Our research group studies how a planetary rover can fetch sealed sample tubes, and how woven metal spring tyres behave in sand and among rocks. We need a four-wheeled planetary rover prototype with an arm, for our own outdoor yard: dry weather, sharp dust, loose stones. We will build two a year and alter them between campaigns.

It must turn on the spot and drive sideways without dragging its tyres. Cameras round the yard must be able to follow every wheel hub and the masthead. The rover films its front tyres and stores four tubes. Anyone beside it, or at the radio, can stop it, and a power cut must not let the parked arm fall.

Given: each 560 x 210 mm tyre comes as twelve sheets with bead wires. Tubes are 24 x 185 mm and under 0.15 kg. Tools mount to ISO 9409-1-50-4-M6. A later camera head has twelve M5 holes on a 76 mm circle.

We aim at €120,000 a rover, without tyres. We have a workshop, and the trade's usual suppliers for castings, composites, mouldings, machining, welding, sheet metal, printing and electronics.

| Need | Target |
|---|---|
| Mass | at most 160 kg |
| Size, wheels straight | at most 2.2 m long, 1.8 m wide, 2.2 m high |
| Speed | at least 6 cm/s |
| Slope, loose sand | 20° |
| Front-to-rear wheel height difference, opposite on the two sides | 400 mm, all wheels down |
| Ground clearance | at least 200 mm |
| Short-time torque borne | 157 Nm at a wheel, 107 Nm at its steering |
| Supply | 24 V, 250 W for 4 h |
| Arm | 1 kg, at least 0.9 m from the shoulder |
| Gripper | 30 N, 40 mm travel |
| Camera head mount | at least 1.7 m high |
| Two satellite aerials | at least 0.9 m apart |

The designer's answer:

**What the ground asks**

At the 160 kg limit the rover weighs 1,570 N, or 392 N a wheel. On a 20° slope each wheel pushes 134 N uphill. With a rolling resistance of 0.2 in sand that becomes 208 N, and at the 0.28 m wheel radius 58 Nm. At a step the axle can hang a full radius from the contact point: 392 x 0.28 = 110 Nm, for a short time.

The worst stance is on two diagonal wheels, with 785 N on each. A stalled wheel at 157 Nm pushes the ground with 157/0.28 = 561 N.

**Keeping four wheels down**

The 400 mm difference rules out a rigid frame. With springs, each wheel would move 200 mm either way. A spring that sags 200 mm under 392 N would then load one wheel with 784 N and its neighbour with nothing, which spoils a tyre test.

I choose two unsprung rockers with a 1,400 mm wheelbase. The difference turns them by asin(400/1400) = 16.6°, and they have 21°. A differential keeps the body at their mean pitch. A gear differential would have to pass 785 x 0.7 = 549 Nm from each rocker. A bar behind the body, reached by links 447 mm behind the pivot, needs only 1.2 kN in each link, so bought M10 rod ends do.

On two diagonal wheels the bar meets its stop. Its couple is 2 x 1.23 kN x 0.415 m = 1,020 Nm, so a stop 204 mm out takes 5 kN. Hard rubber sleeves on two posts take it.

**A leg outside the wheel**

A hub target must not spin, and must be seen from the yard. With the leg inboard, the tyres would set a width of about 1.31 m, but the wheel would hide the target. I put the leg outboard and the target on its outer face. The width grows to 1.55 m, which the limit allows.

The steering axis passes through the wheel's centre, so a turning wheel does not travel. Turning it in place asks about 392 N x 0.105 m = 41 Nm if the tyre grips fully at its edges. A range of ±90° gives both sideways driving and turns on the spot.

**Eight joints from one motor**

All eight wheel and steering joints use one 24 V gearmotor with a brake, which gives 1.5 Nm at 280 rpm. Buying one type serves the price aim. A 100:1 strain wave gear follows:

- Wheels have size 25, rated 67 Nm with 157 Nm peak, against 58 and 110 Nm needed.
- Steering has high-torque size 20, rated 52 Nm with 107 Nm peak, against 41 Nm.

Before losses the motor gives 150 Nm at 16.8°/s, so the gear sets the continuous rating. Each output runs on a crossed roller bearing behind a lip seal. The steering bearing is 60 x 90 x 13, and lies 0.91 m above the ground. A stalled wheel tilts it with 561 x 0.91 = 510 Nm. I estimate that it bears 900 Nm at rest, to be confirmed.

**Where a stalled wheel goes**

The 64 x 28 mm steering arm takes the stall as torsion: 561 N x 0.948 m = 532 Nm, or about 42 MPa of shear at the weld. That equals 73 MPa in tension, about two thirds of welded 6061's yield. A 14 mm cross hole beyond the weld leaves only two 7 mm webs: 532 Nm over their 21 mm spacing is 25 kN, or about 56 MPa of mean shear in each. That is the arm's weak spot: it equals 97 MPa in tension, near nine tenths of yield if the weld's heat softens it there. The hole only takes cable ties, and must be drawn smaller. The arm is the same either way up, so one shape serves four corners.

The 60 x 3 rocker tubes are turned to 59.5 where the hub grips them. At the hub's mouth, 785 N x 0.564 m = 443 Nm gives 67 MPa, and a stall at the same time brings it to about 126 MPa. 6061-T6 yields near 240.

**A rim for twelve sheets**

Eight wheels a year can't pay for a rim die. I build the rim from laser-cut discs, a rolled barrel and twelve milled ribs. A ring on each side clamps the bead wires with twelve M5 screws, which pass between the coils and key each sheet.

**An arm without brakes**

The links and gripper put the grip 410 + 208 + 106 + 106 + 62 + 116 = 1,008 mm from the shoulder. Developing six hollow joints for two arms a year would break the budget, so I buy complete actuators: three of 32 Nm and three of 13 Nm. They have no brakes. Unpowered, their drivers short the windings and the arm sinks slowly, so the wrist parks behind a lip in a cradle.

PA12 shells join the actuators, with bonded aluminium rings so that screws and fits are in metal. A 35 x 2 carbon tube carries the upper arm: 40 Nm gives 25 MPa.

The gripper's M5 screw has a 0.8 mm pitch. At 0.05 Nm and an efficiency of 0.225 it thrusts with about 88 N. I expect 50 N at the fingers after guide friction.

**Body, mast and shop work**

The stop's couple reaches the two side plates, 504 mm apart, as 2 kN up on one and down on the other. They are therefore 15 mm plate, milled with open windows. The bulkheads are laser-cut. The pivot axle runs right across, and the frame is built on it.

A bought carbon tube, 60 x 3, lifts the camera head flange to 1.915 m. The aerials stand on a boom behind the battery, 1,064 mm apart.

Legs and hubs are milled, most pockets with 11 mm corners for a 20 mm cutter. Actuator housings are turned, boxes are folded from 5052, and covers and clamps with awkward shapes are printed in PA12. Nothing needs a mould or die.

**Power, leads and stopping**

A 25.6 V, 40 Ah battery feeds drives and electronics through a 45 A breaker; with every drive at its rating, all together take 41 A. The mast button and the radio stop each open both channels of a safety relay. The motors lose power and the wheel and steering brakes close, while the computers stay on.

Servo drives ride on the rear tubes, so no wheel or steering motor's cable has to bend at a rocker pivot. Five cables leave each corner. The wheel's pair climbs a 54 mm channel in the leg, and all five loop over the steering unit, so no slip ring is needed.

**Building and servicing**

Side plates go on the axle first, then the bulkheads, deck and rockers. The bar and its links follow, and once the rover stands on its wheels the links are set until the body is level. Corners clamp to the tubes as finished units, then come tail, cradle, cameras, mast and arm. The arm's supply enters through a fixed roof strip, so the lid lifts off without it.

**Check against the brief**

- Mass: the budget is 138 kg, but the pieces as drawn add up to about 157. The 3 kg left under 160 must take the leads, the stronger arm actuators, a larger battery and the added stop buttons, so the limit isn't shown to be kept. These have to be added up, and milled parts lightened by any excess.
- Size: met, 1.96 x 1.55 x 1.92 m.
- Speed: met, 15°/s gives 7.3 cm/s.
- Slope: 58 Nm average against 67. With the mass 0.6 m up, the rear wheels would need about 58 x (1 + 2 x 0.6 x tan 20°/1.4) = 76 Nm, above the continuous rating. Catalogues give that rating at 2,000 rpm into the gear, and allow this size 108 Nm on average. At 280 rpm and 76 Nm it lasts (67/76)³ x 2,000/280 = 4.9 times its rated life, so it stays. The climb itself is to be tested.
- Height difference: met, 16.6° of 21°.
- Clearance: 220 mm under the drive flanges with unloaded tyres. Tyre deflection takes some of it; to be tested.
- Torque borne: the tubes and the steering arm's weld hold by calculation; the arm's cross hole must shrink, and the steering bearing is to be tested. The gears bear both torques, at their catalogue peaks of 157 and 107 Nm.
- Supply: 1,024 Wh gives 4.1 h when new, with almost no reserve. Once ageing has taken 24 Wh the need is missed, so a larger battery must be chosen.
- Arm: reach met. Stretched level with 1 kg, the shoulder needs about 40 Nm against 32 rated and 74 peak, so this is missed as a continuous load and met only briefly. With a tube it is about at its rating. Before release the shoulder, and the base, which carries as much when the arm reaches sideways, need actuators rated at least a tenth above those 40 Nm, in cuffs and shells that fit them; they cost more and take some of the 3 kg left under the mass limit.
- Gripper: travel met, 66 mm of way less the 26 mm jaw gives 40 mm; force to be tested.
- Camera head mount and aerials: met, 1.915 m and 1.064 m. Over the whole steering and rocker travel, I estimate that the rear sensor cases pass the aerial plates by 21 mm and their cables by 15; to be tested.
- Four tubes, tool mount, tyre cameras, cradle, turning on the spot and sideways driving: provided. Whether the cradle's 10 mm lip holds the unpowered arm, also nose-down on a slope, is still to be worked out.
- Dust: the wheel, steering and rocker bearings are sealed, but the fan draws unfiltered air through the body. It needs a filter, and enough flow with it.
- Targets: provided at every hub and the masthead, but each is seen from one side only. The group has to confirm that its cameras stand all round.
- Stops: the radio stop is provided. For anyone beside the rover the need is missed: the one button is on the mast at the front, and someone at the tail has to use the main switch there. Before release each flank and the tail need a stop button of their own, in series with the mast's in both channels. Still to be worked out are places that a hand reaches without coming near the wheels and rockers, and the way of the leads from there to the safety relay. The model still lacks these buttons, and still has the weaker actuators at the arm's shoulder and base, with the cuffs and shells that fit them.
- Price: not costed; suppliers' quotes have to settle it. One gearmotor type, bought arm joints, shared shapes and no tooling serve it.

design.py (build123d, millimetres) builds the pieces and their assembly, and ends with product, the parts list, where each made piece names the folder of its shop programs. Part 1 of 5:

FILE: design.py
"""Sample Fetch Rover breadboard: four steered spring-tyre wheels on two rockers, a six-axis arm and an instrument mast.

The rover faces -y, and +x is its left.
"""

import math
from bisect import bisect
from collections import defaultdict
from dataclasses import dataclass
from itertools import accumulate

from build123d import *


PX, NX, PY, NY, PZ, NZ = (1, 0, 0), (-1, 0, 0), (0, 1, 0), (0, -1, 0), (0, 0, 1), (0, 0, -1)
CUT = Mode.SUBTRACT
CLEAR = {2.5: 2.9, 3: 3.4, 4: 4.5, 5: 5.5, 6: 6.6, 8: 9, 10: 11}  # ISO 273 medium
PITCH = {2.5: 0.45, 3: 0.5, 4: 0.7, 5: 0.8, 6: 1, 8: 1.25, 10: 1.5}
SINK_D, FLUSH = {3: 6.75, 4: 9}, 0.1  # ISO 10642 heads, and how far they lie under a flat face
FIT = 0.05  # play of a machined pilot, taken off the spigot
SLIDE_FIT, DRAWN_FIT = 0.1, 0.3  # play of a bore that takes a ground tube or a bought unit, and of a slit clamp on tube as drawn
LASER_FIT, PRINT_FIT = 0.3, 0.4
BEARING_PRESS, PIN_PRESS, RUBBER_PRESS = 0.04, 0.02, 0.3  # interference of an outer ring, a dowel, a seal or bush
CLINCH_HOLE = 5.4

# Stance
TRACK, WHEELBASE = 1100, 1400
SIDES = {"right": -1, "left": 1}
CORNERS = {"front right": (-1, -1, -5), "front left": (1, -1, 0), "rear right": (-1, 1, -2), "rear left": (1, 1, 0)}  # side, end, steering angle
STEER_RANGE, ROCKER_RANGE, BAR_RANGE = 90, 21, 24

# Wheel: z runs along the axle, toward the body
TYRE_D, MESH_T = 560, 2
TYRE_SECTION = [(212, 77), (217, 92), (232, 104), (252, 100), (268, 78), (277, 42), (TYRE_D / 2, 0)]  # radius, half width
SECTORS, CELLS, MESH_ROWS, MESH_OPEN = 12, 10, 46, 0.62
RING_OD, RING_ID, RING_T, RING_PCD = 420, 340, 5, 364
RING_RIB_H, RING_RIB_W, RING_RIB_R = 5, 2, (169, 209)
BEAD_D, BEAD_R, RIM_SCREW_PCD = 4, 174, 378  # bead wire, and the rim's own screws
RIM_OD, RIM_W, DISC_T = 412, 144, 3
BARREL_OD, BARREL_T = 343.6, 1.5
RIB_H, RIB_W = 20, 10
DOUBLER_D, DOUBLER_T = 224, 2
HUB_D, HUB_L, HUB_PILOT, HUB_PCD = 128, 20, 90, 112
HUB_RECESS, HUB_CENTRE_D, HUB_CENTRE_Z = 82, 66, (10.5, 12)

# Actuator core: z = 0 under the gear head, the output is on top
MOTOR_D, MOTOR_L, MOTOR_PILOT, MOTOR_PCD, MOTOR_SHAFT = 42, 94, 26, 35, 8
MOTOR_Z, WEB_Z, SPLINE_Z = -2, 3, 8
SEAL_W, BOSS_T, OUT_PILOT, CUP_PILOT = 5, 5, 16, 10
CAP_H, CAP_PITCH, CAP_RELIEF = 8, 1, 2
RING_NUT_H, RING_NUT_WALL, RING_NUT_PITCH = 4, 4.5, 0.75
WAVE_RATIO, GENERATOR_TOP = 100, 22


@dataclass(frozen=True)
class Core:
    """Sizes of a strain wave gear with its crossed roller bearing and housing."""

    name: str
    spline_d: float
    spline_pcd: float
    spline_h: float
    spline_screw: int
    spline_count: int
    cup_d: float
    cup_top: float
    boss_pcd: float
    boss_screw: int
    race_id: float
    race_od: float
    race_w: float
    race_z: float
    seal_d: float
    cap_d: float
    tube_bore: float
    top: float
    out_pcd: float
    out_count: int
    out_screw: int
    race = property(lambda self: (self.race_id, self.race_od, self.race_w))
    race_top = property(lambda self: self.race_z + self.race_w)
    head_d = property(lambda self: self.cap_d + 8)
    head_top = property(lambda self: self.race_top + CAP_H)


# The leg hangs on the steering bearing: a wheel stalled at 157 Nm tilts it with 510 Nm, and it bears 900 at rest.
STEER = Core("Steering", spline_d=70, spline_pcd=62, spline_h=8, spline_screw=3, spline_count=16, cup_d=50, cup_top=36, boss_pcd=24, boss_screw=5,
             race_id=60, race_od=90, race_w=13, race_z=24, seal_d=70, cap_d=92,
             tube_bore=54, top=46, out_pcd=44, out_count=6, out_screw=6)  # size 20 of the high-torque series
DRIVE = Core("Drive", spline_d=85, spline_pcd=75, spline_h=10, spline_screw=4, spline_count=12, cup_d=62, cup_top=42, boss_pcd=30, boss_screw=6,
             race_id=80, race_od=96, race_w=8, race_z=27, seal_d=85, cap_d=104,
             tube_bore=66, top=50, out_pcd=48, out_count=4, out_screw=8)  # size 25

# Corner: the origin is the wheel's centre, x points outboard
LEG_X, LEG_T, LEG_W, LEG_FLOOR, LEG_BORE, CHANNEL_W = 110, 24, 96, 4, 40, 54
LEG_OUT = LEG_X + LEG_T
BEAM_Z, BEAM_T, BEAM_L, BEAM_END_D = 444, 26, 210, 128
BEAM_TOP = BEAM_Z + BEAM_T
KNEE_Z, GUSSET_T, COVER_T = 365, 3, 2
GUSSET_SCREWS = [(198, 457), (165, 457), (132, 457), (122, 433), (122, 406), (122, 379)]
KNEE_SCREWS, GUSSET_HOLE_OFF = [(186, 432), (150, 394)], 12
STEER_FOOT_Z, STEER_HEAD_Z = 480, 597
STEER_TUBE_D, STEER_FLANGE_D, STEER_FLANGE_T, STEER_PCD, STEER_PILOT = 70, 98, 6, 84, 62
DRIVE_TUBE_D, DRIVE_BORE, DRIVE_FLANGE_D, DRIVE_FLANGE_T, DRIVE_PCD = 95, 85, 120, 8, 108
ADAPTER_T, ADAPTER_PCD, SPIGOT_L = 9, 72, 3
DRIVE_HEAD_Z = RIM_W / 2 - HUB_L - DRIVE.top
DRIVE_TUBE_L = DRIVE_HEAD_Z + LEG_X - ADAPTER_T
MODULE, GEAR_TEETH, PINION_TEETH, GEAR_W, GEAR_H, BACKLASH = 1, 92, 52, 5, 11, 0.1
POT_X, POT_SHAFT = MODULE * (GEAR_TEETH + PINION_TEETH) / 2, 6
POT_HOLE, POT_SLIDE = 10 + PRINT_FIT, 1
CASE_D, CASE_H, LOBE_D, LOBE_Z, LOBE_FLOOR = 105, 52, 62, 19, 4
TARGET_STAND_D, TARGET_STAND_H, TARGET_SPAN, TARGET_T, TARGET_PITCH = 80, 62, 92, 18, 52
SPLICE_Z = 120

# Rockers: distances along a tube count from the pivot
PIVOT_Z, TUBE_X, TUBE_RISE = 640, 415, 25
TUBE_D, TUBE_WALL, TUBE_START, TUBE_END = 60, 3, 65, 826
TUBE_BOLTS, TUBE_SEAT, TUBE_AS_DRAWN = (100, 132), 59.5, (152, 680)  # both ends are turned to the seat
SOCKET_D, SAW_D, SAW_OFF, SAW_END = TUBE_SEAT + FIT, 80, 67, 82  # slitting saw: its centre from the tube's axis, and where it stops
ROCKER_HUB_T, ROCKER_HUB_H, ROCKER_HUB_L, ROCKER_POCKET = 76, 80, 150, 4
STEER_ARM_T, STEER_ARM_D, STEER_ARM_W, STEER_ARM_PILOT, ARM_HOLE_X = 28, 60, 64, 24, -62
STEER_ARM_Z = TYRE_D / 2 + STEER_HEAD_Z + STEER.top + GEAR_H + STEER_ARM_T / 2
SLEEVE_D, SLEEVE_L, SLEEVE_PAD, SLEEVE_PAD_W, SLIT = 72, 90, 40, 60, 2
DOWEL_D, DOWEL_L = 10, 20
RISE_SIN, RISE_COS = math.sin(math.radians(TUBE_RISE)), math.cos(math.radians(TUBE_RISE))
SLEEVE_AT = (STEER_ARM_Z - PIVOT_Z) / RISE_SIN
AXLE_D, AXLE_BORE, AXLE_SEAT, AXLE_THREAD = 40, 26, 35, 11
AXLE_SHOULDER = TUBE_X - ROCKER_HUB_T / 2
AXLE_END = AXLE_SHOULDER + ROCKER_HUB_T + AXLE_THREAD
PIVOT_BEARING = (AXLE_SEAT, 62, 14)  # 6007
PIVOT_SEAT = PIVOT_BEARING[1] - BEARING_PRESS
BOSS_D, BOSS_FLANGE_D, BOSS_FLANGE_T, BOSS_PILOT, BOSS_PCD, BOSS_BOLT = 60, 100, 10, 56, 82, 60
HUB_COVER_H, HUB_COVER_PCD = 18, 74
DRIVE_BOX_AT, DRIVE_BOX_IN, DRIVE_BOX_W, DRIVE_BOX_L, DRIVE_BOX_H, DRIVE_BOX_T = 355, 35, 150, 156, 158, 3
SERVO_SIZE, SERVO_Z = (30, 124, 116), 76

# Differential
LINK_AT, LINK_DROP, LINK_CLAMP_T = 465, 60, 25
LINK_Y = LINK_AT * RISE_COS + LINK_DROP * RISE_SIN
LINK_TOP = PIVOT_Z + LINK_AT * RISE_SIN - LINK_DROP * RISE_COS
LINK_L, LINK_D, ROD_END_NECK, BALL_W = 152, 18, 30, 28
BAR_Y, BAR_Z, BAR_T, BAR_H, BAR_END_D = LINK_Y + BALL_W / 2, LINK_TOP - LINK_L, 20, 64, 30
BAR_BEARING = (17, 40, 17.5)  # 3203
BAR_SEAT = BAR_BEARING[1] + FIT
BUFFER_D, BUFFER_L, BUFFER_AT = 40, 34, 204
STOP_POST_D, STOP_FLANGE_D, STOP_PCD, BACK_FLANGE_T, BACK_PILOT = 28, 72, 56, 10, 20

# Body
BODY_W, NOSE_Y, NOSE_T, FRONT_T, WALL_T, BACK_Y = 550, -440, 8, 8, 5, 440
FLOOR_Z, DECK_Z, ROOF_Z = 558, 710, 938
FRONT_Y = NOSE_Y + NOSE_T
INSIDE_Y = (FRONT_Y + FRONT_T, BACK_Y - WALL_T)
SIDE_X, SIDE_T, DECK_T, LID_T, PANEL_T, STRIP_T = 252, 15, 2, 2, 1.5, 6
DECK_TOP = DECK_Z + DECK_T
NOSE_SCREWS_Z, BACK_SCREWS_Z, DECK_SCREWS_Y = (578, 621, 666, 698), (655, 695), (-370, -130, 130, 370)
RAIL_W, RAIL_H, PANEL_X = 15, 25, 273
RAIL_X, RAIL_ZS = PANEL_X - RAIL_W / 2, (DECK_TOP + RAIL_H / 2, ROOF_Z - RAIL_H / 2)
RAIL_MID, RAIL_HOLE_OFF, RAIL_PANEL_HOLES, RAIL_LID_HOLES = sum(INSIDE_Y) / 2, 5, (90, 120, 400), (150, 335, 380)
LID_SPLIT_Y = -352
PANEL_SPLIT_Y, FAN_Y, FAN_Z, FAN_SIZE, FAN_T, FAN_HOLES = -100, -280, 812, 120, 25, 105
FEED_GLAND, AUX_GLAND = (-20, 790), (-60, 850)
TAIL_Y, TAIL_L, TAIL_W, TAIL_H, TAIL_T, TAIL_LIP, TAIL_FRONT = 630, 200, 544, 200, 3, 32, 115
TAIL_BRACKET_X, TAIL_BRACKET_T = 60, 12
BOOM_Z, BOOM_L, BOOM_SIZE, BOOM_WALL, POST_X, POST_Z, BRACE_REACH, BRACE_ANGLE, AERIAL_X = 1173, 1108, 20, 2, 245, 780, 180, 30, 532
BRACE_SIZE, BRACE_L = 12, BRACE_REACH / math.cos(math.radians(BRACE_ANGLE))
BOOM_Y, POST_BOLTS_Z = TAIL_Y + TAIL_L / 2 + BOOM_SIZE / 2, (800, 885)
BOARD_AT, BOARD_SIZE, BOARD_T, STANDOFF_L = (0, 230), (220, 150), 2, 12
BOARD_OUTLETS, OUTLET_PEGS = {"J2": (-97, 1), "J3": (-76, 1), "J4": (-55, 1)}, (6.17, -6.02)  # Mega-Fit 76829 headers
SAFETY_SIZE, SAFETY_AT = (100, 24, 90), (-30, 385)
COMPUTER_SIZE, COMPUTER_ATS = (190, 140, 60), [(-130, -250), (130, -250)]
SWITCH_SIZE, SWITCH_AT, IMU_SIZE, IMU_AT = (160, 80, 36), (130, 60), (58, 42, 24), (-130, 40)
BATTERY_SIZE, BATTERY_SOCKETS = (330, 170, 170), {"XT90": (45, 80), "XT30": (5, 45)}  # load and charge
BREAKER_AT, BREAKER_SIZE = (200, 855), (19, 51, 38)
CHARGE_AT, CHARGE_BRACKET_T = (216, -230, 534), 3
BATTERY_PORT, COAX_PORT, RADIO_PORT, MAST_PORT = (215, 790), (210, 750), (-150, 890), (105, 890)
DECK_PORT, LID_PORT, PORT_D, ARM_PORT_D = (0, -130), (-170, -385), 32, 26
BACK_PORTS = [BATTERY_PORT, (-BATTERY_PORT[0], BATTERY_PORT[1]), RADIO_PORT]
DECK_TIES = {"right feed": (-205, 90), "left feed": (232, 90), "battery": (175, 345), "computer 1": (-205, -20), "computer 2": (32, 40), "signals": (-180, -60),
             "mast": (75, -105), "arm": (-20, 40), "fan": (-60, 60), "stow": (-85, 90), "radio": (-125, 340), "right coax": (-165, 200), "left coax": (165, 200),
             "charge": (135, 150)}
STORE_AT, STORE_TUBES, STORE_PITCH, STORE_H, STORE_LEAN, COMB_X, SAMPLE_D = (-50, -225), 4, 65, 86, 55, 45, 24
SAMPLE_L, CLIP_T, CLIP_ROOT, CLIP_PRELOAD, END_STOP_T, STORE_FOOT_Y = 185, 3, -26, 0.5, 6, 25
FRONT_TIES, BONDING_STUD = {"low": (-260, 755), "high": (-240, 922), "spare": (30, 924)}, (210, 741)
RADIO_AT, RADIO_H, STALK_T = (-232, 270), 280, 3

# Camera boom under the nose
PROFILE, SLOT_LIP, CAMERA_PLATE_T = 30, 2.2, 4
TRIPOD_D, TRIPOD_PITCH = 6.35, 1.27  # ISO 1222, 1/4-20 UNC
HANGER_Z, OUTRIGGER_Y, ACTION_CAM_AT = (408, 795), (-762, -366), (45, -640)

# Mast: heights are above the ground
MAST_AT, MAST_D, MAST_WALL, MAST_Z = (190, -485), TUBE_D, 3, (752, 1895)
MAST_CLAMP_Z, MAST_CLAMP_H, MAST_CLAMP_W = 762, 60, 80
MAST_BACK = FRONT_Y - MAST_AT[1]
STEREO_BASE, STEREO_TILT, STEREO_T, STEREO_BEND = 160, 18, 4, 44
SADDLE_FACE, SADDLE_H, HEAD_SADDLE_H, TARGET_FACE, SADDLE_EAR, EAR_T, SADDLE_SEAT, FITTING_PITCH = 42, 20, 72, 84, 40, 11, 6, 20
MAST_LEVELS = {"stop": 1090, "hub": 1150, "sounder": 1276, "beacon": 1311, "router": 1410, "radio": 1640, "target": 1748, "head": 1845}

ARM_AT, ARM_BRACKET_T = (-155, 588), 13
BASE_L, SHOULDER_L, UPPER_L, FOREARM_L, WRIST_L, FLANGE_L = 156, 129, 410, 208, 106, 62
ARM_ROLL, ARM_BENDS = 4, (76, 132, -113)  # as stowed: base; shoulder, elbow and wrist, upward
SHELL_T, SEAM, BAND_T, NECK_L = 4, 0.4, 1.1, 14
CUFF_RING_L, BOND_GAP, SPAR_D, SPAR_WALL, SPAR_X, SPAR_Y = 24, 0.3, 35, 2, 60, 37.5


@dataclass(frozen=True)
class Actuator:
    """Sizes of a bought arm actuator: its case lies below z = 0, its output above."""

    name: str
    d: float
    case_l: float
    out_l: float
    cuff_d = property(lambda self: self.d + 2 * SHELL_T + 2)
    neck_d = property(lambda self: self.cuff_d - 2 * BAND_T - PRINT_FIT)
    bond_d = property(lambda self: self.d + 3)


LARGE, SMALL = Actuator("Large", 84, 36, 20), Actuator("Small", 66, 28, 18)
CUFF_SCREW_Z, SINK_DROP = 7.5, 0.4
ROLL_SCREWS, BARREL_SCREWS = range(0, 360, 72), range(72, 360, 72)  # a barrel has no screw where its limb leaves it
# Shell sections: x along the link from the barrel's axis, y from and to along that axis, half width, fullness
SHOULDER_ROWS = [(-46, 16, 58, 46, 3), (4, 16, 59, 46, 3), (49, 16, 54, 43, 2.6), (66, -8, 50, 43.5, 2.2), (86, -37, 47, 45, 2), (101, -45, 46, 46, 2), (112, -46, 46, 46, 2)]
UPPER_ROWS = [(-46, 17, 58, 46, 3), (4, 17, 60, 46, 3), (70, 17, 61, 39, 2.6), (140, 8, 59, 33, 2.3), (195, 5, 58, 32, 2.2), (UPPER_L / 2, 5, 58, 32, 2.2)]
FOREARM_ROWS = [(-46, 17, 56, 46, 3), (4, 16, 57, 46, 3), (50, 16, 52, 38, 2.6), (96, -20, 41, 33, 2.2), (155, -36, 36, 36, 2), (186, -37, 37, 37, 2)]
WRIST_ROWS = [(-37, 16, 52, 37, 3), (3, 16, 53, 37, 3), (40, 16, 49, 35, 2.6), (54, -10, 44, 35.5, 2.2), (70, -34, 39, 36.5, 2), (86, -37, 37, 37, 2)]
CRADLE_X, CRADLE_Z, CRADLE_W, CRADLE_DEPTH, CRADLE_T = -139, 793, 128, 128, 8
CRADLE_LIP_L, CRADLE_LIP_H, CRADLE_LIP_ANGLE = 23, 10, 30  # the shoulder lifts the wrist out at 35 degrees
TOOL_PCD, TOOL_DOWEL_D, TOOL_DOWEL_HOLE = 50, 6, 6.01  # ISO 9409-1-50-4-M6; the dowel's hole is 6 H7
TOOL_DOWEL_L, TOOL_DOWEL_SEAT = 16, 10
TOOL_PLATE_T, GRIP_X, GRIP_W, GRIP_TOP, GRIP_GAP = 20, (-51, 29), 44, 80, 12
GRIP_WAY, GRIP_FLOOR, JAW_X, JAW_W, JAW_LOW = (-43, 23), 6, (-14, 12), 46, 53  # between the cheeks; the jaw's ends from its finger
FINGER_X, FINGER_T, FINGER_HEEL, FINGER_FOOT, VEE_Z, VEE_H, VEE_DEPTH = -39, 10, 12, 5, 36, 18, 3.5
MARKER_SIZE, MARKER_X, MARKER_Z = 50, 6, 76
INTERFACE_Z, INTERFACE_T, TOOL_PORT_D, TOOL_PORT_Z, FLANGE_PLUG_D = 40, 12, 14, 44, 7
GRIP_ROD_D, GRIP_ROD_Z, GRIP_ROD_Y, GUIDE_BUSH, GRIP_NUT = 6, 66, 15, (8, 8), (8, 12)
GRIP_L, TOOL_CAMERA_X = GRIP_X[1] - GRIP_X[0], -88


# ---------------------------------------------------------------- Hole patterns
# A place has its z out of the face: holes go down from it, and a screw's head stands on it.


def spots(points, way=PZ):
    return [Plane(origin=p, z_dir=way).location for p in points]


def grid(xs, ys, zs, way=PZ):
    xs, ys, zs = (v if isinstance(v, (tuple, list)) else [v] for v in (xs, ys, zs))
    return spots([(x, y, z) for x in xs for y in ys for z in zs], way)


def pm(half, middle=0):
    return (middle - half, middle + half)


def polar(r, angle):
    return (r * math.cos(math.radians(angle)), r * math.sin(math.radians(angle)))


def bolt_circle(pcd, count, z, way=PZ, start=0):
    return spots([(*polar(pcd / 2, start + 360 * k / count), z) for k in range(count)], way)


def radial(d, angles, z):
    return [Plane(origin=(*polar(d / 2, a), z), z_dir=(*polar(1, a), 0)).location for a in angles]


def lifted(places, height):
    return [p * Pos(0, 0, height) for p in places]


def behind(places, depth):
    """The same holes seen from the far side, so deep below."""
    return [p * Pos(0, 0, -depth) * FLIP for p in places]


def within(frame, places):
    return [frame * p for p in places]


HERE, FLIP, ABOUT = Location(), Rot(180, 0, 0), Rot(0, 0, 180)
ALONG_X, ALONG_Y = Plane.YZ.location, Rot(-90, 0, 0)


# ---------------------------------------------------------------- Features


def block(x, y, z, r=0, mode=Mode.ADD, on=Plane.XY):
    """A box between the spans x, y and z, its upright edges rounded by r."""
    with BuildSketch(on.offset(z[0])) as sketch:
        with Locations((sum(x) / 2, sum(y) / 2)):
            RectangleRounded(x[1] - x[0], y[1] - y[0], r) if r else Rectangle(x[1] - x[0], y[1] - y[0])
    extrude(sketch.sketch, z[1] - z[0], dir=on.z_dir, mode=mode)


def boss(d, z, at=(0, 0), mode=Mode.ADD, on=Plane.XY):
    with BuildSketch(on.offset(z[0])) as sketch:
        with Locations(at):
            Circle(d / 2)
    extrude(sketch.sketch, z[1] - z[0], dir=on.z_dir, mode=mode)


def prism(points, z, r=0, mode=Mode.ADD, on=Plane.XY):
    with BuildSketch(on.offset(z[0])) as sketch:
        Polygon(*points, align=None)
        if r:
            fillet(sketch.vertices(), r)
    extrude(sketch.sketch, z[1] - z[0], dir=on.z_dir, mode=mode)


def turned(*profile, edge=0.5, sharp=()):
    """Revolves (diameter, z) corners about z. Outside corners get a lead-in chamfer, but for those at the heights in sharp."""
    points = [Vector(d / 2, z) for d, z in profile]
    turns = [(b - a).cross(c - b).Z for a, b, c in zip(points[-1:] + points, points, points[1:] + points[:1])]
    sense = sum(a.cross(b).Z for a, b in zip(points, points[1:] + points[:1]))
    outside = [p for p, turn in zip(points, turns) if turn * sense > 0 and p.X > 0 and p.Y not in sharp]
    with BuildSketch(Plane.XZ) as sketch:
        Polygon(*points, align=None)
        if edge:
            chamfer([v for v in sketch.vertices() if any((Vector(v) - p).length < 1e-6 for p in outside)], edge)
    revolve(sketch.sketch, Axis.Z)


def ring(bore, d, z, edge=0):
    turned((bore, z[0]), (d, z[0]), (d, z[1]), (bore, z[1]), edge=edge)


def drill(places, d, depth):
    with Locations(*places):
        Cylinder(d / 2, depth, align=(Align.CENTER, Align.CENTER, Align.MAX), mode=CUT)


def tap(places, d, depth):
    """A blind thread, with the tap drill three pitches deeper."""
    drill(places, d, depth)
    drill(places, d - PITCH[d], depth + 3 * PITCH[d])


def countersink(places, d):
    """For screws whose heads end at the places, a little under the face."""
    rim = SINK_D[d] / 2 + 2 * SINK_DROP
    drill(places, CLEAR[d], 5)
    with Locations(*lifted(places, 2 * SINK_DROP)):
        Cone(d / 2, rim, rim - d / 2, align=(Align.CENTER, Align.CENTER, Align.MAX), mode=CUT)


def folded(points, t, width, on=Plane.XZ, r=None):
    """Sheet of thickness t along the middle line through points, with inside radius r (t if left out)."""
    line = [Vector(p) for p in points]
    normals = [Vector(PZ).cross(b - a).normalized() for a, b in zip(line, line[1:])]
    mitres = [(a + b) / (1 + a.dot(b)) * t / 2 for a, b in zip(normals[:1] + normals, normals + normals[-1:])]
    with BuildSketch(on.offset(width[0])) as sketch:
        Polygon(*[p - m for p, m in zip(line, mitres)], *[p + m for p, m in zip(line, mitres)][::-1], align=None)
        for corner, mitre, a, b in zip(line[1:], mitres[1:], normals, normals[1:]):
            inward = mitre * math.copysign(1, a.cross(b).Z)
            for vertex, radius in ((corner + inward, r or t), (corner - inward, (r or t) + t)):
                fillet(sketch.vertices().sort_by_distance(vertex)[0], radius)
    extrude(sketch.sketch, width[1] - width[0], dir=on.z_dir)


def pear(d, small_d, reach):
    """Two circles, reach apart along x, with their common tangents."""
    lean = math.degrees(math.acos((d - small_d) / 2 / reach))
    (ax, ay), (bx, by) = polar(d / 2, lean), polar(small_d / 2, lean)
    with BuildSketch() as sketch:
        with BuildLine():
            ThreePointArc((ax, ay), (-d / 2, 0), (ax, -ay))
            Line((ax, -ay), (reach + bx, -by))
            ThreePointArc((reach + bx, -by), (reach + small_d / 2, 0), (reach + bx, by))
            Line((reach + bx, by), (ax, ay))
        make_face()
    return sketch.sketch


def spur_outline(teeth):
    """Involute teeth of 20 degrees, the first centred on +x."""
    pitch_r = MODULE * teeth / 2
    base_r = pitch_r * math.cos(math.radians(20))
    involute = lambda r: math.tan(math.acos(base_r / r)) - math.acos(base_r / r)
    half = lambda r: math.degrees((math.pi * MODULE / 2 - BACKLASH) / (2 * pitch_r) + involute(pitch_r) - involute(r))
    radii, step = (pitch_r - 1.25 * MODULE, pitch_r, pitch_r + MODULE), 360 / teeth
    edges = []
    for k in range(teeth):
        rise = [polar(r, k * step - half(r)) for r in radii]
        fall = [polar(r, k * step + half(r)) for r in radii[::-1]]
        edges += [Edge.make_three_point_arc(*rise), Edge.make_line(rise[-1], fall[0]), Edge.make_three_point_arc(*fall),
                  Edge.make_line(fall[-1], polar(radii[0], (k + 1) * step - half(radii[0])))]
    return Face(Wire(edges))


# ---------------------------------------------------------------- Lofted bodies


def outline_at(x, y0, y1, z0, z1, n, mid, slope, side):
    """The outline across X at x: y0 to y1 wide at height mid, z0 to z1 high. n: 2 an ellipse, 3 full, 6 nearly square; (above, below) if they differ. Both halves lean in from mid by slope, the draft."""
    y, half, edges = (y0 + y1) / 2, (y1 - y0) / 2, []
    for high, power in zip((z1 - mid, z0 - mid), n if isinstance(n, tuple) else (n, n)):
        if abs(high) < 1e-6:
            edges.append(Edge.make_line((x, y1, mid), (x, y0, mid)))
            continue
        lean = min(slope * abs(high), 0.6 * half)
        turns = [k * math.pi / 400 for k in range(401)]
        rise = [abs(math.sin(t)) ** (2 / power) if 0 < k < 400 else 0 for k, t in enumerate(turns)]
        fine = [Vector(x, y + (half - lean * r) * math.copysign(abs(math.cos(t)) ** (2 / power), math.cos(t)), mid + high * r) for t, r in zip(turns, rise)]
        run = [0, *accumulate((b - a).length for a, b in zip(fine, fine[1:]))]
        spots = [(bisect(run, s := run[-1] * k / 12) - 1, s) for k in range(1, 12)]
        points = [fine[0], *(fine[i] + (fine[i + 1] - fine[i]) * ((s - run[i]) / (run[i + 1] - run[i])) for i, s in spots), fine[-1]]
        ways = [Vector(0, -lean, way * high).normalized() * (run[-1] / 12) for way in (1, -1)]
        edges.append(Edge.make_spline(points, ways, parameters=list(range(13)), scale=False))
    return Wire([edges[side < 0], Edge.make_line((x, y0, mid), (x, y1, mid))] if side else edges)


def rounded(s, depth, how):
    """Rows that close the end s over depth: a "dome", a barrel about "y" or "z" (which narrows at its tip, for draft), or "flat" with an edge of that radius."""
    x, y0, y1, z0, z1, n, mid = s
    y, out = (y0 + y1) / 2, []
    for f in (0.12, 0.2, 0.3, 0.4, 0.5, 0.6, 0.7, 0.8, 0.87, 0.93, 0.97, 0.99, 1):
        fy, fz = {"dome": (f, f), "y": (1, f), "z": (f, 1 - (1 - f) ** 4 * 1.3), "flat": (1, 1)}[how]
        edge = abs(depth) * (1 - f) * (how == "flat")
        out.append((x + depth * (1 - math.sqrt(1 - f * f)), y + (y0 - y) * fy + edge, y + (y1 - y) * fy - edge, mid + (z0 - mid) * fz + edge, mid + (z1 - mid) * fz - edge, n, mid))
    return out


def even(rows):
    """Rows at even steps, on curves that pass through the given ones and never overshoot them: a loft through uneven sections bulges."""
    flat = [(*r[:5], *(r[5] if isinstance(r[5], tuple) else (r[5], r[5])), r[6]) for r in rows]
    steps = [math.hypot(b[0] - a[0], max(abs(v - u) for u, v in zip(a[1:5], b[1:5]))) for a, b in zip(flat, flat[1:])]
    rates = [[(v - u) / h for u, v in zip(a, b)] for a, b, h in zip(flat, flat[1:], steps)]
    slopes = [rates[0], *([2 * p * q / (p + q) if p * q > 0 else 0 for p, q in zip(a, b)] for a, b in zip(rates, rates[1:])), rates[-1]]
    out, count = [], min(max(round(sum(steps) / 15), 20), 40)
    for i in range(count):
        s, k = i * sum(steps) / (count - 1), 0
        while k < len(steps) - 1 and s > steps[k]:
            s, k = s - steps[k], k + 1
        t, h = s / steps[k], steps[k]
        r = [(1 + 2 * t) * (1 - t) ** 2 * a + t * (1 - t) ** 2 * h * p + t * t * (3 - 2 * t) * b + t * t * (t - 1) * h * q for a, b, p, q in zip(flat[k], flat[k + 1], slopes[k], slopes[k + 1])]
        out.append((*r[:5], (r[5], r[6]), r[7]))
    return out


def laid(rows, wall, start, end, past):
    rows = [(*r[:5], r[5] if len(r) > 5 else 2.5, r[6] if len(r) > 6 else (r[3] + r[4]) / 2) for r in rows]
    if wall:
        slope = lambda k, i: (rows[min(k + 1, len(rows) - 1)][i] - rows[max(k - 1, 0)][i]) / (rows[min(k + 1, len(rows) - 1)][0] - rows[max(k - 1, 0)][0])
        rows = [(r[0], *(r[i] + wall * math.hypot(1, slope(k, i)) * (1 if i % 2 else -1) for i in range(1, 5)), *r[5:]) for k, r in enumerate(rows)]
    for way, how in ((1, start), (-1, end)):
        first, rest = (rows[0], rows[1:]) if way > 0 else (rows[-1], rows[-2::-1])
        first = (first[0] + way * (wall if how else -past * bool(wall)), *first[1:])
        rows = ((rounded(first, way * max(how[0] - wall, 1), how[1]) if how else [first]) + rest)[::way]
    return even(rows)


def sculpted(rows, wall=0.0, start=None, end=None, side=0, past=1.0, draft=0.0, at=Plane.XY):
    """A smooth solid along X through rows (x, y0, y1, z0, z1, n, mid); n and mid may be left off; mid = z0 (a flat bottom) is for solid bodies with square or dome ends only.
    start, end: (depth, "dome", "y", "z" or "flat") closes that end inside the first or last x, round or with an edge radius, and the next row lies further in than depth; None cuts it square and leaves it open.
    With wall: the room inside, which runs past an open end. side: 1 or -1 gives only what lies above or below mid; a room then reaches 1 past it, so that a half shell is the one less the other. at: where X, Y and Z lie."""
    rows = [(*r[:6], r[6] - side * bool(wall)) for r in laid(rows, wall, start, end, past)]
    near = [(rows[max(k - 1, 0)], rows[min(k + 1, len(rows) - 1)]) for k in range(len(rows))]
    steep = [min(math.hypot(1, max(abs(b[1] - a[1]), abs(b[2] - a[2])) / (b[0] - a[0])), 4) for a, b in near]
    return Solid.make_loft([at * outline_at(*r, math.tan(math.radians(draft)) * s, side) for r, s in zip(rows, steep)])


# ---------------------------------------------------------------- Wheel

RING_FACE = RIM_W / 2 + DISC_T + MESH_T + RING_T
RIM_SCREWS = bolt_circle(RIM_SCREW_PCD, SECTORS, DISC_T - FLUSH)
BEAD_SEAT_D, BEAD_SEAT_H = 2 * BEAD_R + BEAD_D + 0.2, BEAD_D - MESH_T + 0.2


def make_tyre_mesh():
    """One laced sheet of the spring tyre. Along each edge a bead wire runs through the eyes at the ends of its coils."""
    crown = Edge.make_spline([(r, 0, w) for r, w in TYRE_SECTION] + [(r, 0, -w) for r, w in TYRE_SECTION[-2::-1]])
    nodes = [(crown @ (k / MESH_ROWS), crown % (k / MESH_ROWS)) for k in range(MESH_ROWS + 1)]
    normals = [along.cross(Vector(PY)) for _, along in nodes]
    (toe, back), seat, half = pm(BEAD_D / 2, BEAD_R), TYRE_SECTION[0][1] - MESH_T, 180 / SECTORS / CELLS
    heel = [(back, seat + MESH_T), (back, seat + BEAD_D), (toe, seat + BEAD_D), (toe, seat),
            (TYRE_SECTION[0][0] + MESH_T, seat)]
    inner = [p - n * MESH_T for (p, _), n in zip(nodes[1:-1], normals[1:-1])]
    arch = heel + [(p.X, p.Z) for p in inner] + [(r, -w) for r, w in heel[::-1]] + [(p.X, p.Z) for p, _ in nodes[::-1]]
    with BuildPart() as coil_pair:
        prism(arch, pm(20), on=Plane.XZ)
        prism([(0, 0), polar(TYRE_D, -half), polar(TYRE_D, half)], pm(TYRE_D), mode=Mode.INTERSECT)
        eyes = []
        for k in range(1, MESH_ROWS):
            (point, along), width = nodes[k], nodes[k][0].X * math.tan(math.radians(half))
            a, b = MESH_OPEN * crown.length / MESH_ROWS, MESH_OPEN * width
            for y in pm(width) if k % 2 else [0]:
                eye = Plane(point + Vector(0, y, 0) + normals[k], x_dir=along, z_dir=normals[k]) * Face(Wire.make_polygon([(a, 0), (0, b), (-a, 0), (0, -b)]))
                eyes.append(Solid.extrude(eye, normals[k] * -3 * MESH_T))
        add(eyes, mode=CUT)
    pairs = [Rot(0, 0, half * (2 * k + 1 - CELLS)) * coil_pair.part.solid() for k in range(CELLS)]
    with BuildPart() as sheet:
        add(pairs[0].fuse(*pairs[1:], glue=True, tol=1e-4), clean=False)
        drill(grid(RING_PCD / 2, 0, RING_FACE), CLEAR[5], 2 * RING_FACE)  # the ring's screws pass between two coils, and key the sheet to the rim
    return sheet.part


def make_rim_ring():
    """Clamps the coils, and holds their bead wire in a rebate."""
    with BuildPart() as part:
        boss(RING_OD, (0, RING_T))
        boss(BEAD_SEAT_D, (0, BEAD_SEAT_H), mode=CUT)
        drill(bolt_circle(RING_PCD, SECTORS, RING_T), CLEAR[5], RING_T)
        for k in range(SECTORS):
            prism([(RING_RIB_R[0], RING_T), (RING_RIB_R[1], RING_T), (RING_RIB_R[0], RING_T + RING_RIB_H)], pm(RING_RIB_W / 2),
                  on=Plane(Rot(0, 0, 360 * (k + 0.5) / SECTORS) * Plane.XZ.location))
        boss(RING_ID, (0, RING_T + RING_RIB_H), mode=CUT)
    return part.part


def make_wheel_disc():
    with BuildPart() as part:
        ring(HUB_PILOT, RIM_OD, (0, DISC_T))
        drill(bolt_circle(RING_PCD, SECTORS, DISC_T) + bolt_circle(HUB_PCD, 12, DISC_T), CLEAR[5], DISC_T)
        countersink(RIM_SCREWS, 3)
        with BuildSketch() as drains:
            with PolarLocations(RING_ID / 2 - 10, 6):
                SlotOverall(12, 3)
        extrude(drains.sketch, DISC_T, mode=CUT)
    return part.part


def make_disc_doubler():
    with BuildPart() as part:
        ring(HUB_PILOT, DOUBLER_D, (0, DOUBLER_T))
        drill(bolt_circle(HUB_PCD, 12, DOUBLER_T), CLEAR[5], DOUBLER_T)
    return part.part


def make_rim_flange():
    with BuildPart() as part:
        ring(RING_ID - 2, RIM_OD, (0, DISC_T))
        drill(bolt_circle(RING_PCD, SECTORS, DISC_T), CLEAR[5], DISC_T)
        countersink(RIM_SCREWS, 3)
    return part.part


def make_wheel_barrel():
    with BuildPart() as part:
        ring(BARREL_OD - 2 * BARREL_T, BARREL_OD, pm(RIM_W / 2))
    return part.part


def make_rim_rib():
    """Is screwed between disc and flange, and takes the screws that clamp the tyre's beads."""
    with BuildPart() as part:
        Box(RIB_H, RIB_W, RIM_W)
        for x, d, depth in ((0, 5, 12), ((RIM_SCREW_PCD - RING_PCD) / 2, 3, 7)):
            tap(grid(x, 0, RIM_W / 2) + grid(x, 0, -RIM_W / 2, NZ), d, depth)
    return part.part


HUB_SCREWS = bolt_circle(DRIVE.out_pcd, DRIVE.out_count, 8, start=45)


def make_wheel_hub():
    top = HUB_L + DISC_T + DOUBLER_T
    with BuildPart() as part:
        turned((0, 4), (OUT_PILOT, 4), (OUT_PILOT, 0), (96, 0), (96, 8), (HUB_D, 8), (HUB_D, HUB_L), (HUB_PILOT - LASER_FIT, HUB_L),
               (HUB_PILOT - LASER_FIT, top), (HUB_RECESS, top), (HUB_RECESS, HUB_CENTRE_Z[0]), (0, HUB_CENTRE_Z[0]))
        boss(HUB_CENTRE_D, HUB_CENTRE_Z)
        drill(HUB_SCREWS, CLEAR[8], 8)
        drill(lifted(HUB_SCREWS, 4), 14, 4)
        drill(bolt_circle(HUB_PCD, 12, HUB_L), 5, HUB_L - 8)
    return part.part


# ---------------------------------------------------------------- Actuator core, in two sizes

MOTOR_SCREWS, SHAFT_END = bolt_circle(MOTOR_PCD, 4, WEB_Z, start=45), grid(0, 0, GENERATOR_TOP - MOTOR_Z)
CASE_SCREW_ANGLES, CASE_SCREW_Z = (15, 75, 105, 255, 285, 345), 7


def spline_screws(core, z):
    return bolt_circle(core.spline_pcd, core.spline_count, z)


def boss_screws(core, z, way=PZ):
    return bolt_circle(core.boss_pcd, 8, z, way, 22.5)


def gear_head(core):
    """The bearing's outer ring stands proud of its bore, in the relief of the cap's thread."""
    top, spigot, relief = core.head_top, core.tube_bore - FIT, pm(CAP_RELIEF / 2, core.race_top)
    shoulder = core.race_od - round((core.race_od - core.race_id) / 4)
    with BuildPart() as part:
        turned((MOTOR_PILOT, MOTOR_Z), (spigot, MOTOR_Z), (spigot, 0), (core.head_d, 0), (core.head_d, top), (core.cap_d, top),
               (core.cap_d, relief[1]), (core.cap_d + 0.4, relief[1]), (core.cap_d + 0.4, relief[0]), (core.race_od, relief[0]),
               (core.race_od, core.race_z), (shoulder, core.race_z), (shoulder, SPLINE_Z + 4), (core.spline_d, SPLINE_Z + 4),
               (core.spline_d, SPLINE_Z), (46, SPLINE_Z), (46, WEB_Z), (MOTOR_PILOT, WEB_Z), sharp=relief[1:])
        drill(MOTOR_SCREWS, CLEAR[4], WEB_Z - MOTOR_Z)
        drill(spline_screws(core, SPLINE_Z), CLEAR[core.spline_screw], SPLINE_Z)
        if core is STEER:
            tap(radial(core.head_d, CASE_SCREW_ANGLES, CASE_SCREW_Z), 3, 7.5)
    return part.part


def bearing_cap(core):
    """A threaded ring that carries the seal. It seats on nothing but the bearing's outer ring, and so clamps it at any width."""
    ledge, seat = core.seal_d + 6, core.seal_d + 10
    with BuildPart() as part:
        turned((ledge, 0), (core.cap_d, 0), (core.cap_d, CAP_H), (seat, CAP_H), (seat, CAP_H - SEAL_W), (ledge, CAP_H - SEAL_W))
        drill(bolt_circle((seat + core.cap_d) / 2, 4, CAP_H), 2, 4)  # for a pin spanner
    return part.part


def output_bell(core):
    """Reaches over the flexspline to carry the bearing, which a ring nut clamps against the shoulder that the seal runs on."""
    skirt, relief, seat = core.race_z - RING_NUT_H, (core.race_z - 0.1, core.race_z + 1.2), core.race_id
    with BuildPart() as part:
        turned((seat - 6, skirt), (seat, skirt), (seat, relief[0]), (seat - 1.2, relief[0]), (seat - 1.2, relief[1]), (seat, relief[1]),
               (seat, core.race_top), (core.seal_d, core.race_top), (core.seal_d, core.top), (OUT_PILOT - FIT, core.top),
               (OUT_PILOT - FIT, core.top + SPIGOT_L), (CUP_PILOT, core.top + SPIGOT_L), (CUP_PILOT, core.cup_top), (seat - 6, core.cup_top),
               sharp=relief)
        drill(boss_screws(core, core.top), core.boss_screw, core.top - core.cup_top)
        drill(bolt_circle(core.out_pcd, core.out_count, core.top, start=180 / core.out_count), core.out_screw, core.top - core.cup_top)
    return part.part


def ring_nut(core):
    d = core.race_id + 2 * RING_NUT_WALL
    with BuildPart() as part:
        turned((core.race_id, 0), (d, 0), (d, RING_NUT_H), (core.race_id, RING_NUT_H), edge=0.2, sharp=[0])
        drill(bolt_circle(core.race_id + RING_NUT_WALL, 4, RING_NUT_H), 2, RING_NUT_H)  # for a pin spanner
    return part.part


def make_steering_ring_nut():
    return ring_nut(STEER)


def make_drive_ring_nut():
    return ring_nut(DRIVE)


def make_steering_gear_head():
    return gear_head(STEER)


def make_drive_gear_head():
    return gear_head(DRIVE)


def make_steering_bearing_cap():
    return bearing_cap(STEER)


def make_drive_bearing_cap():
    return bearing_cap(DRIVE)


def make_steering_output_bell():
    return output_bell(STEER)


def make_drive_output_bell():
    return output_bell(DRIVE)


def make_gearmotor():
    """Planetary stage, brushless motor, brake and encoder, from the mounting face down."""
    with BuildPart() as part:
        turned((0, -MOTOR_L), (32, -MOTOR_L), (32, -82), (36, -82), (36, -66), (40, -66), (40, -38), (MOTOR_D, -38), (MOTOR_D, 0),
               (MOTOR_PILOT - FIT, 0), (MOTOR_PILOT - FIT, 2), (MOTOR_SHAFT + 0.06, 2), (MOTOR_SHAFT + 0.06, -16), (0, -16), edge=0)
        drill(bolt_circle(MOTOR_PCD, 4, 0, start=45), 4, 8)
    return part.part


def d_shaft(z, mode=Mode.ADD):
    with BuildSketch(Plane.XY.offset(z[0])) as sketch:
        Circle(MOTOR_SHAFT / 2)
        with Locations((MOTOR_SHAFT / 2, 0)):
            Rectangle(2, MOTOR_SHAFT, mode=CUT)
    extrude(sketch.sketch, z[1] - z[0], mode=mode)


def make_gearmotor_shaft():
    with BuildPart() as part:
        boss(MOTOR_SHAFT, (-16, SPLINE_Z + 1 - MOTOR_Z))
        d_shaft((SPLINE_Z + 1 - MOTOR_Z, GENERATOR_TOP - MOTOR_Z))
        drill(SHAFT_END, 4, 10)
    return part.part


def make_wave_generator(core):
    with BuildPart() as part:
        boss(core.cup_d - 1.8, (SPLINE_Z + 1, SPLINE_Z + core.spline_h))
        boss(18, (SPLINE_Z + 1, GENERATOR_TOP))
        d_shaft((0, 30), CUT)
    return part.part


def make_flexspline(core):
    top, hub = core.cup_top, core.boss_pcd + 10
    with BuildPart() as part:
        turned((core.cup_d - 1.4, SPLINE_Z + 1), (core.cup_d, SPLINE_Z + 1), (core.cup_d, top - 2), (hub, top - 2), (hub, top), (CUP_PILOT - FIT, top),
               (CUP_PILOT - FIT, top + 2), (0, top + 2), (0, top - BOSS_T), (hub, top - BOSS_T), (hub, top - 3), (core.cup_d - 1.4, top - 3), edge=0)
        drill(boss_screws(core, top), CLEAR[core.boss_screw], BOSS_T)
    return part.part


def make_circular_spline(core):
    with BuildPart() as part:
        ring(core.cup_d + 0.4, core.spline_d - FIT, (SPLINE_Z, SPLINE_Z + core.spline_h))
        drill(spline_screws(core, SPLINE_Z + core.spline_h), CLEAR[core.spline_screw], core.spline_h)
    return part.part


def make_ring(bore, d, width):
    with BuildPart() as part:
        ring(bore, d, (0, width))
    return part.part


def make_inner_race(bore, d, width):
    return make_ring(bore, bore + 0.35 * (d - bore), width)


def make_outer_race(bore, d, width):
    """With its rolling elements and seals, which stand back from both faces."""
    seal, land = bore + 0.35 * (d - bore) + 0.1, d - 0.35 * (d - bore)
    with BuildPart() as part:
        turned((seal, 0.4), (land, 0.4), (land, 0), (d, 0), (d, width), (land, width), (land, width - 0.4), (seal, width - 0.4), edge=0)
    return part.part


def make_lip_seal(core):
    """As sold: its rim is larger than the bore, and its lip smaller than the shaft."""
    d = core.seal_d
    rim, lip = d + 10 + RUBBER_PRESS, d - 2 * RUBBER_PRESS
    with BuildPart() as part:
        turned((rim, 0), (rim, SEAL_W), (d + 2, SEAL_W), (lip, 2), (lip, 1), (d + 2, 1), (d + 4, SEAL_W - 1.5), (d + 7, SEAL_W - 1.5), (d + 7, 0), edge=0)
    return part.part


# ---------------------------------------------------------------- Steering unit and leg


def make_steering_housing():
    length, bore = STEER_HEAD_Z - STEER_FOOT_Z, STEER.tube_bore
    with BuildPart() as part:
        turned((bore, -SPIGOT_L), (STEER_PILOT - FIT, -SPIGOT_L), (STEER_PILOT - FIT, 0), (STEER_FLANGE_D, 0), (STEER_FLANGE_D, STEER_FLANGE_T),
               (STEER_TUBE_D, STEER_FLANGE_T), (STEER_TUBE_D, length), (bore, length))
        drill(bolt_circle(STEER_PCD, 12, STEER_FLANGE_T, start=15), CLEAR[5], STEER_FLANGE_T)
        tap(spline_screws(STEER, length), STEER.spline_screw, 10)
    return part.part


def make_drive_housing():
    with BuildPart() as part:
        turned((DRIVE_BORE, 0), (DRIVE_FLANGE_D, 0), (DRIVE_FLANGE_D, DRIVE_FLANGE_T), (DRIVE_TUBE_D, DRIVE_FLANGE_T), (DRIVE_TUBE_D, DRIVE_TUBE_L),
               (DRIVE.tube_bore, DRIVE_TUBE_L), (DRIVE.tube_bore, DRIVE_TUBE_L - 15), (DRIVE_BORE, DRIVE_TUBE_L - 15))
        drill(bolt_circle(DRIVE_PCD, 8, DRIVE_FLANGE_T, start=22.5), CLEAR[5], DRIVE_FLANGE_T)
        tap(spline_screws(DRIVE, DRIVE_TUBE_L), DRIVE.spline_screw, 9)
    return part.part


def make_drive_adapter():
    top = ADAPTER_T + SPIGOT_L
    with BuildPart() as part:
        turned((LEG_BORE - 6, -SPIGOT_L), (LEG_BORE - FIT, -SPIGOT_L), (LEG_BORE - FIT, 0), (DRIVE_FLANGE_D, 0), (DRIVE_FLANGE_D, ADAPTER_T),
               (DRIVE_BORE - FIT, ADAPTER_T), (DRIVE_BORE - FIT, top), (LEG_BORE - 6, top))
        drill(bolt_circle(ADAPTER_PCD, 4, top, start=45), CLEAR[6], top)
        drill(bolt_circle(DRIVE_PCD, 8, ADAPTER_T, start=22.5), 5, ADAPTER_T)
    return part.part

def make_sensor_gear():
    """Stands still with the steering arm; the potentiometer's pinion rolls round it."""
    with BuildPart() as part:
        turned((OUT_PILOT, 0), (STEER_ARM_D, 0), (STEER_ARM_D, GEAR_H), (STEER_ARM_PILOT - FIT, GEAR_H), (STEER_ARM_PILOT - FIT, GEAR_H + SPIGOT_L), (OUT_PILOT, GEAR_H + SPIGOT_L))
        with BuildSketch() as teeth:
            add(spur_outline(GEAR_TEETH))
            Circle(20, mode=CUT)
        extrude(teeth.sketch, GEAR_W)
        drill(bolt_circle(STEER.out_pcd, STEER.out_count, GEAR_H, start=30), CLEAR[6], GEAR_H)
    return part.part


PINION_SCREW = radial(18, [0], -6)


def make_sensor_pinion():
    with BuildPart() as part:
        turned((POT_SHAFT, -11), (18, -11), (18, GEAR_W), (POT_SHAFT, GEAR_W), edge=0.3)
        with BuildSketch() as teeth:
            add(spur_outline(PINION_TEETH))
            Circle(6, mode=CUT)
        extrude(teeth.sketch, GEAR_W)
        drill(PINION_SCREW, 3, 9)
    return part.part


CASE_LID_SCREWS = grid(46, pm(33), CASE_H + COVER_T)
LOBE_TIE = (80, 46, 31)


def make_sensor_case():
    with BuildPart() as part:
        extrude(Pos(0, 0, LOBE_Z) * pear(CASE_D, LOBE_D, POT_X), CASE_H - LOBE_Z)
        boss(CASE_D, (0, LOBE_Z))
        block(pm(13, LOBE_TIE[0]), pm(LOBE_TIE[1] - 6), pm(6, LOBE_TIE[2]), 2)  # tie bridges
        for y in pm(LOBE_TIE[1] - 10):
            block(pm(14, LOBE_TIE[0]), pm(1.2, y), pm(3, LOBE_TIE[2]), mode=CUT)
        boss(STEER.head_d + PRINT_FIT, (0, CASE_H), mode=CUT)
        boss(LOBE_D - 5, (LOBE_Z + LOBE_FLOOR, CASE_H), (POT_X, 0), CUT)
        with BuildSketch(Plane.XY.offset(LOBE_Z)) as slot:  # the potentiometer slides in it to set the backlash before its nut is tightened
            with Locations((POT_X, 0)):
                SlotCenterToCenter(POT_SLIDE, POT_HOLE)
        extrude(slot.sketch, LOBE_FLOOR, mode=CUT)
        drill(grid(POT_X + LOBE_D / 2, 0, STEER.top - 6, PX), 9, 5)  # key to the pinion's set screw
        drill(radial(CASE_D, CASE_SCREW_ANGLES, CASE_SCREW_Z), CLEAR[3], 6)
        drill(radial(CASE_D, CASE_SCREW_ANGLES, CASE_SCREW_Z), 7, 0.5)
        drill(lifted(CASE_LID_SCREWS, -COVER_T), 2.3, 10)
    return part.part


def make_sensor_lid():
    with BuildPart() as part:
        extrude(pear(CASE_D, LOBE_D, POT_X), COVER_T)
        boss(STEER_ARM_D + 2, (0, COVER_T), mode=CUT)
        drill(lifted(CASE_LID_SCREWS, -CASE_H), CLEAR[3], COVER_T)
    return part.part


def make_potentiometer():
    with BuildPart() as part:
        turned((0, -26), (22, -26), (22, 0), (10, 0), (10, 10), (6.06, 10), (6.06, -6), (0, -6), edge=0)
    return part.part


def make_pin(d, length):
    with BuildPart() as part:
        turned((0, 0), (d, 0), (d, length), (0, length), edge=0.4)
    return part.part


def gusset_screws(points, y):
    return spots([(x, -y, z) for x, z in points], NY) + spots([(x, y, z) for x, z in points], PY)


BEAM_COVER_SCREWS = grid((90, 182), pm(39), BEAM_TOP + COVER_T)
LEG_COVER_SCREWS = grid(LEG_OUT + COVER_T, pm(39), (105, 205, 310), PX)
TARGET_STAND_SCREWS = grid(pm(30), 0, 6)
TARGET_STAND_PLACE = Pos(LEG_OUT + COVER_T, 0, 0) * ALONG_X
SPLICE_SCREWS = grid(LEG_X - 4, 0, pm(40, SPLICE_Z), NX)
KNEE_BOLTS = grid(LEG_X + LEG_T / 2, pm(19), BEAM_Z + 8)
AXLE_FRAME = Rot(0, -90, 0)


def make_top_beam():
    with BuildPart() as part:
        with BuildSketch(Plane.XY.offset(BEAM_Z)) as outline:
            Circle(BEAM_END_D / 2)
            Rectangle(BEAM_L, LEG_W, align=(Align.MIN, Align.CENTER))
            fillet(outline.vertices().filter_by_position(Axis.X, 1, BEAM_END_D / 2 - 1), 12)
        extrude(outline.sketch, BEAM_T)
        boss(BEAM_END_D, (BEAM_TOP, STEER_FOOT_Z))
        boss(STEER_PILOT, (BEAM_Z + 16, STEER_FOOT_Z), mode=CUT)
        block((0, 90), pm(6), (BEAM_Z + 16, STEER_FOOT_Z), mode=CUT)  # way for the steering motor's lead
        block((74, 196), pm(CHANNEL_W / 2), (BEAM_Z + 8, BEAM_TOP), 11, CUT)
        drill(KNEE_BOLTS, CLEAR[8], 8)
        block((140, 190), pm(20), (BEAM_Z, BEAM_TOP), 11, CUT)
        boss(68, (BEAM_Z, BEAM_Z + 13), mode=CUT)
        with BuildSketch(Plane.XY.offset(BEAM_Z)) as slots:
            for k in range(4):
                SlotArc(Edge.make_circle(48, start_angle=90 * k - 26, end_angle=90 * k + 26), 14)
        extrude(slots.sketch, 13, mode=CUT)
        drill(bolt_circle(96, 4, BEAM_Z, NZ, 45), 9, 13)
        tap(bolt_circle(STEER_PCD, 12, STEER_FOOT_Z, start=15), 5, 12)
        tap(lifted(BEAM_COVER_SCREWS, -COVER_T), 3, 8)
        tap(gusset_screws(GUSSET_SCREWS[:3], LEG_W / 2), 6, 14.5)
    return part.part


def leg_outline(top):
    with BuildSketch(Plane.YZ) as sketch:
        Circle(LEG_W / 2)
        Rectangle(LEG_W, top, align=(Align.CENTER, Align.MIN))
    return sketch.sketch


def make_leg():
    channel = (LEG_X + LEG_FLOOR, LEG_OUT)
    with BuildPart() as part:
        extrude(Pos(LEG_X, 0, 0) * leg_outline(BEAM_Z), LEG_T)
        block(pm(CHANNEL_W / 2), (45, BEAM_Z - 22), channel, 11, CUT, Plane.YZ)  # cable channel
        block(pm(13), (0, 60), channel, 0, CUT, Plane.YZ)
        boss(LEG_BORE, (LEG_X, LEG_OUT), mode=CUT, on=Plane.YZ)
        block(pm(16), pm(28, SPLICE_Z), (LEG_X, LEG_OUT), 11, CUT, Plane.YZ)
        tap(within(AXLE_FRAME, bolt_circle(ADAPTER_PCD, 4, -LEG_X, start=45)), 6, 15)
        tap(gusset_screws(GUSSET_SCREWS[3:], LEG_W / 2), 6, 14.5)
        tap(lifted(LEG_COVER_SCREWS, -COVER_T), 3, 8)
        tap(lifted(within(TARGET_STAND_PLACE, TARGET_STAND_SCREWS), -6 - COVER_T), 4, 10)
        drill(lifted(SPLICE_SCREWS, -4), 3, LEG_FLOOR)
        tap(lifted(KNEE_BOLTS, -8), 8, 14)
    return part.part


def make_gusset():
    with BuildPart() as part:
        prism([(LEG_X, KNEE_Z), (LEG_OUT + 3, KNEE_Z), (BEAM_L + 2, BEAM_Z + 2), (BEAM_L + 2, BEAM_TOP), (LEG_X, BEAM_TOP)], (0, GUSSET_T), 3)
        drill(spots([(*p, GUSSET_T) for p in GUSSET_SCREWS]), CLEAR[6], GUSSET_T)
        drill(spots([(*p, GUSSET_T) for p in KNEE_SCREWS]), CLEAR[3], GUSSET_T)
        drill(spots([(x - GUSSET_HOLE_OFF, z, GUSSET_T) for x, z in GUSSET_SCREWS[:3]]), CLEAR[6], GUSSET_T)  # spare holes
    return part.part


def make_knee_cover():
    end = BEAM_L + PRINT_FIT
    with BuildPart() as part:
        prism([(LEG_OUT, KNEE_Z), (LEG_OUT + 3, KNEE_Z), (end + 3, BEAM_Z - 1), (end + 3, BEAM_TOP), (end, BEAM_TOP), (end, BEAM_Z - PRINT_FIT),
               (LEG_OUT, BEAM_Z - PRINT_FIT)], pm(LEG_W / 2), on=Plane.XZ)
        prism([(LEG_OUT, KNEE_Z + 3), (end - 2, BEAM_Z), (LEG_OUT, BEAM_Z)], pm(LEG_W / 2 - 12), mode=CUT, on=Plane.XZ)
        drill(gusset_screws(KNEE_SCREWS, LEG_W / 2), 2.3, 9)
    return part.part


def make_leg_cover():
    with BuildPart() as part:
        extrude(Pos(LEG_OUT, 0, 0) * leg_outline(KNEE_Z - 0.5), COVER_T)
        drill(LEG_COVER_SCREWS, CLEAR[3], COVER_T)
        drill(lifted(within(TARGET_STAND_PLACE, TARGET_STAND_SCREWS), -6), CLEAR[4], COVER_T)
    return part.part


def make_beam_cover():
    level = (BEAM_TOP, BEAM_TOP + COVER_T)
    with BuildPart() as part:
        block((52, BEAM_L + 3), pm(LEG_W / 2), level, 2)
        boss(BEAM_END_D + 1, level, mode=CUT)
        block((40, 122), pm(10), level, 9, CUT)
        drill(BEAM_COVER_SCREWS, CLEAR[3], COVER_T)
    return part.part


def make_splice_cover():
    with BuildPart() as part:
        block(pm(36), pm(48, SPLICE_Z), (LEG_X - 16, LEG_X), 7, on=Plane.YZ)
        fillet(part.faces().sort_by(Axis.X)[0].edges(), 3)
        block(pm(32), pm(33, SPLICE_Z), (LEG_X - 13, LEG_X), 4, CUT, Plane.YZ)
        drill(SPLICE_SCREWS, CLEAR[3], 4)
        drill(lifted(SPLICE_SCREWS, 12), 7, 12)
    return part.part


def make_target_stand():
    """A cage of two discs and two webs."""
    with BuildPart() as part:
        turned((0, 0), (TARGET_STAND_D + 4, 0), (TARGET_STAND_D + 4, 6), (TARGET_STAND_D - 4, 6), (TARGET_STAND_D - 4, TARGET_STAND_H), (0, TARGET_STAND_H), edge=1)
        block(pm(19), (6, TARGET_STAND_H - 6), pm(TARGET_STAND_D), 0, CUT, Plane.YZ)
        block(pm(14), pm(20), (6, 16))  # bridge between the webs
        boss(14, (0, TARGET_STAND_H), mode=CUT)
        drill(TARGET_STAND_SCREWS, CLEAR[4], 6)
        drill(lifted(TARGET_STAND_SCREWS, TARGET_STAND_H - 6), 9, 6)  # for the driver
        drill(grid(0, pm(TARGET_PITCH / 2), TARGET_STAND_H), 3.3, 14)
    return part.part


TARGET_DOMES, TARGET_SCREWS = grid(pm(TARGET_SPAN / 2), pm(TARGET_SPAN / 2), TARGET_T), grid(0, pm(TARGET_PITCH / 2), 8)


def make_tracking_target():
    tip, waist = TARGET_SPAN / 2 + 8, TARGET_SPAN / 2 - 12
    quarter = [(waist, -16), (waist, 16), (tip + 2, tip - 13), (tip - 13, tip + 2)]
    with BuildPart() as part:
        prism([tuple(Vector(p).rotate(Axis.Z, 90 * k))[:2] for k in range(4) for p in quarter], (0, TARGET_T), 8)
        chamfer(part.faces().sort_by(Axis.Z)[0].edges(), 3)
        drill(TARGET_SCREWS, CLEAR[4], 8)
        drill(lifted(TARGET_SCREWS, 10), 9, 10)
    return part.part


def make_target_dome():
    with BuildPart() as part:
        with Locations((0, 0, 3)):
            Sphere(6)
        split(bisect_by=Plane.XY)
    return part.part


# ---------------------------------------------------------------- Rockers


def tube_frame(end):
    """From the pivot: z runs out along the front (-1) or rear (1) tube, y points down."""
    return Plane((0, 0, 0), x_dir=(end, 0, 0), z_dir=(0, end * RISE_COS, RISE_SIN)).location
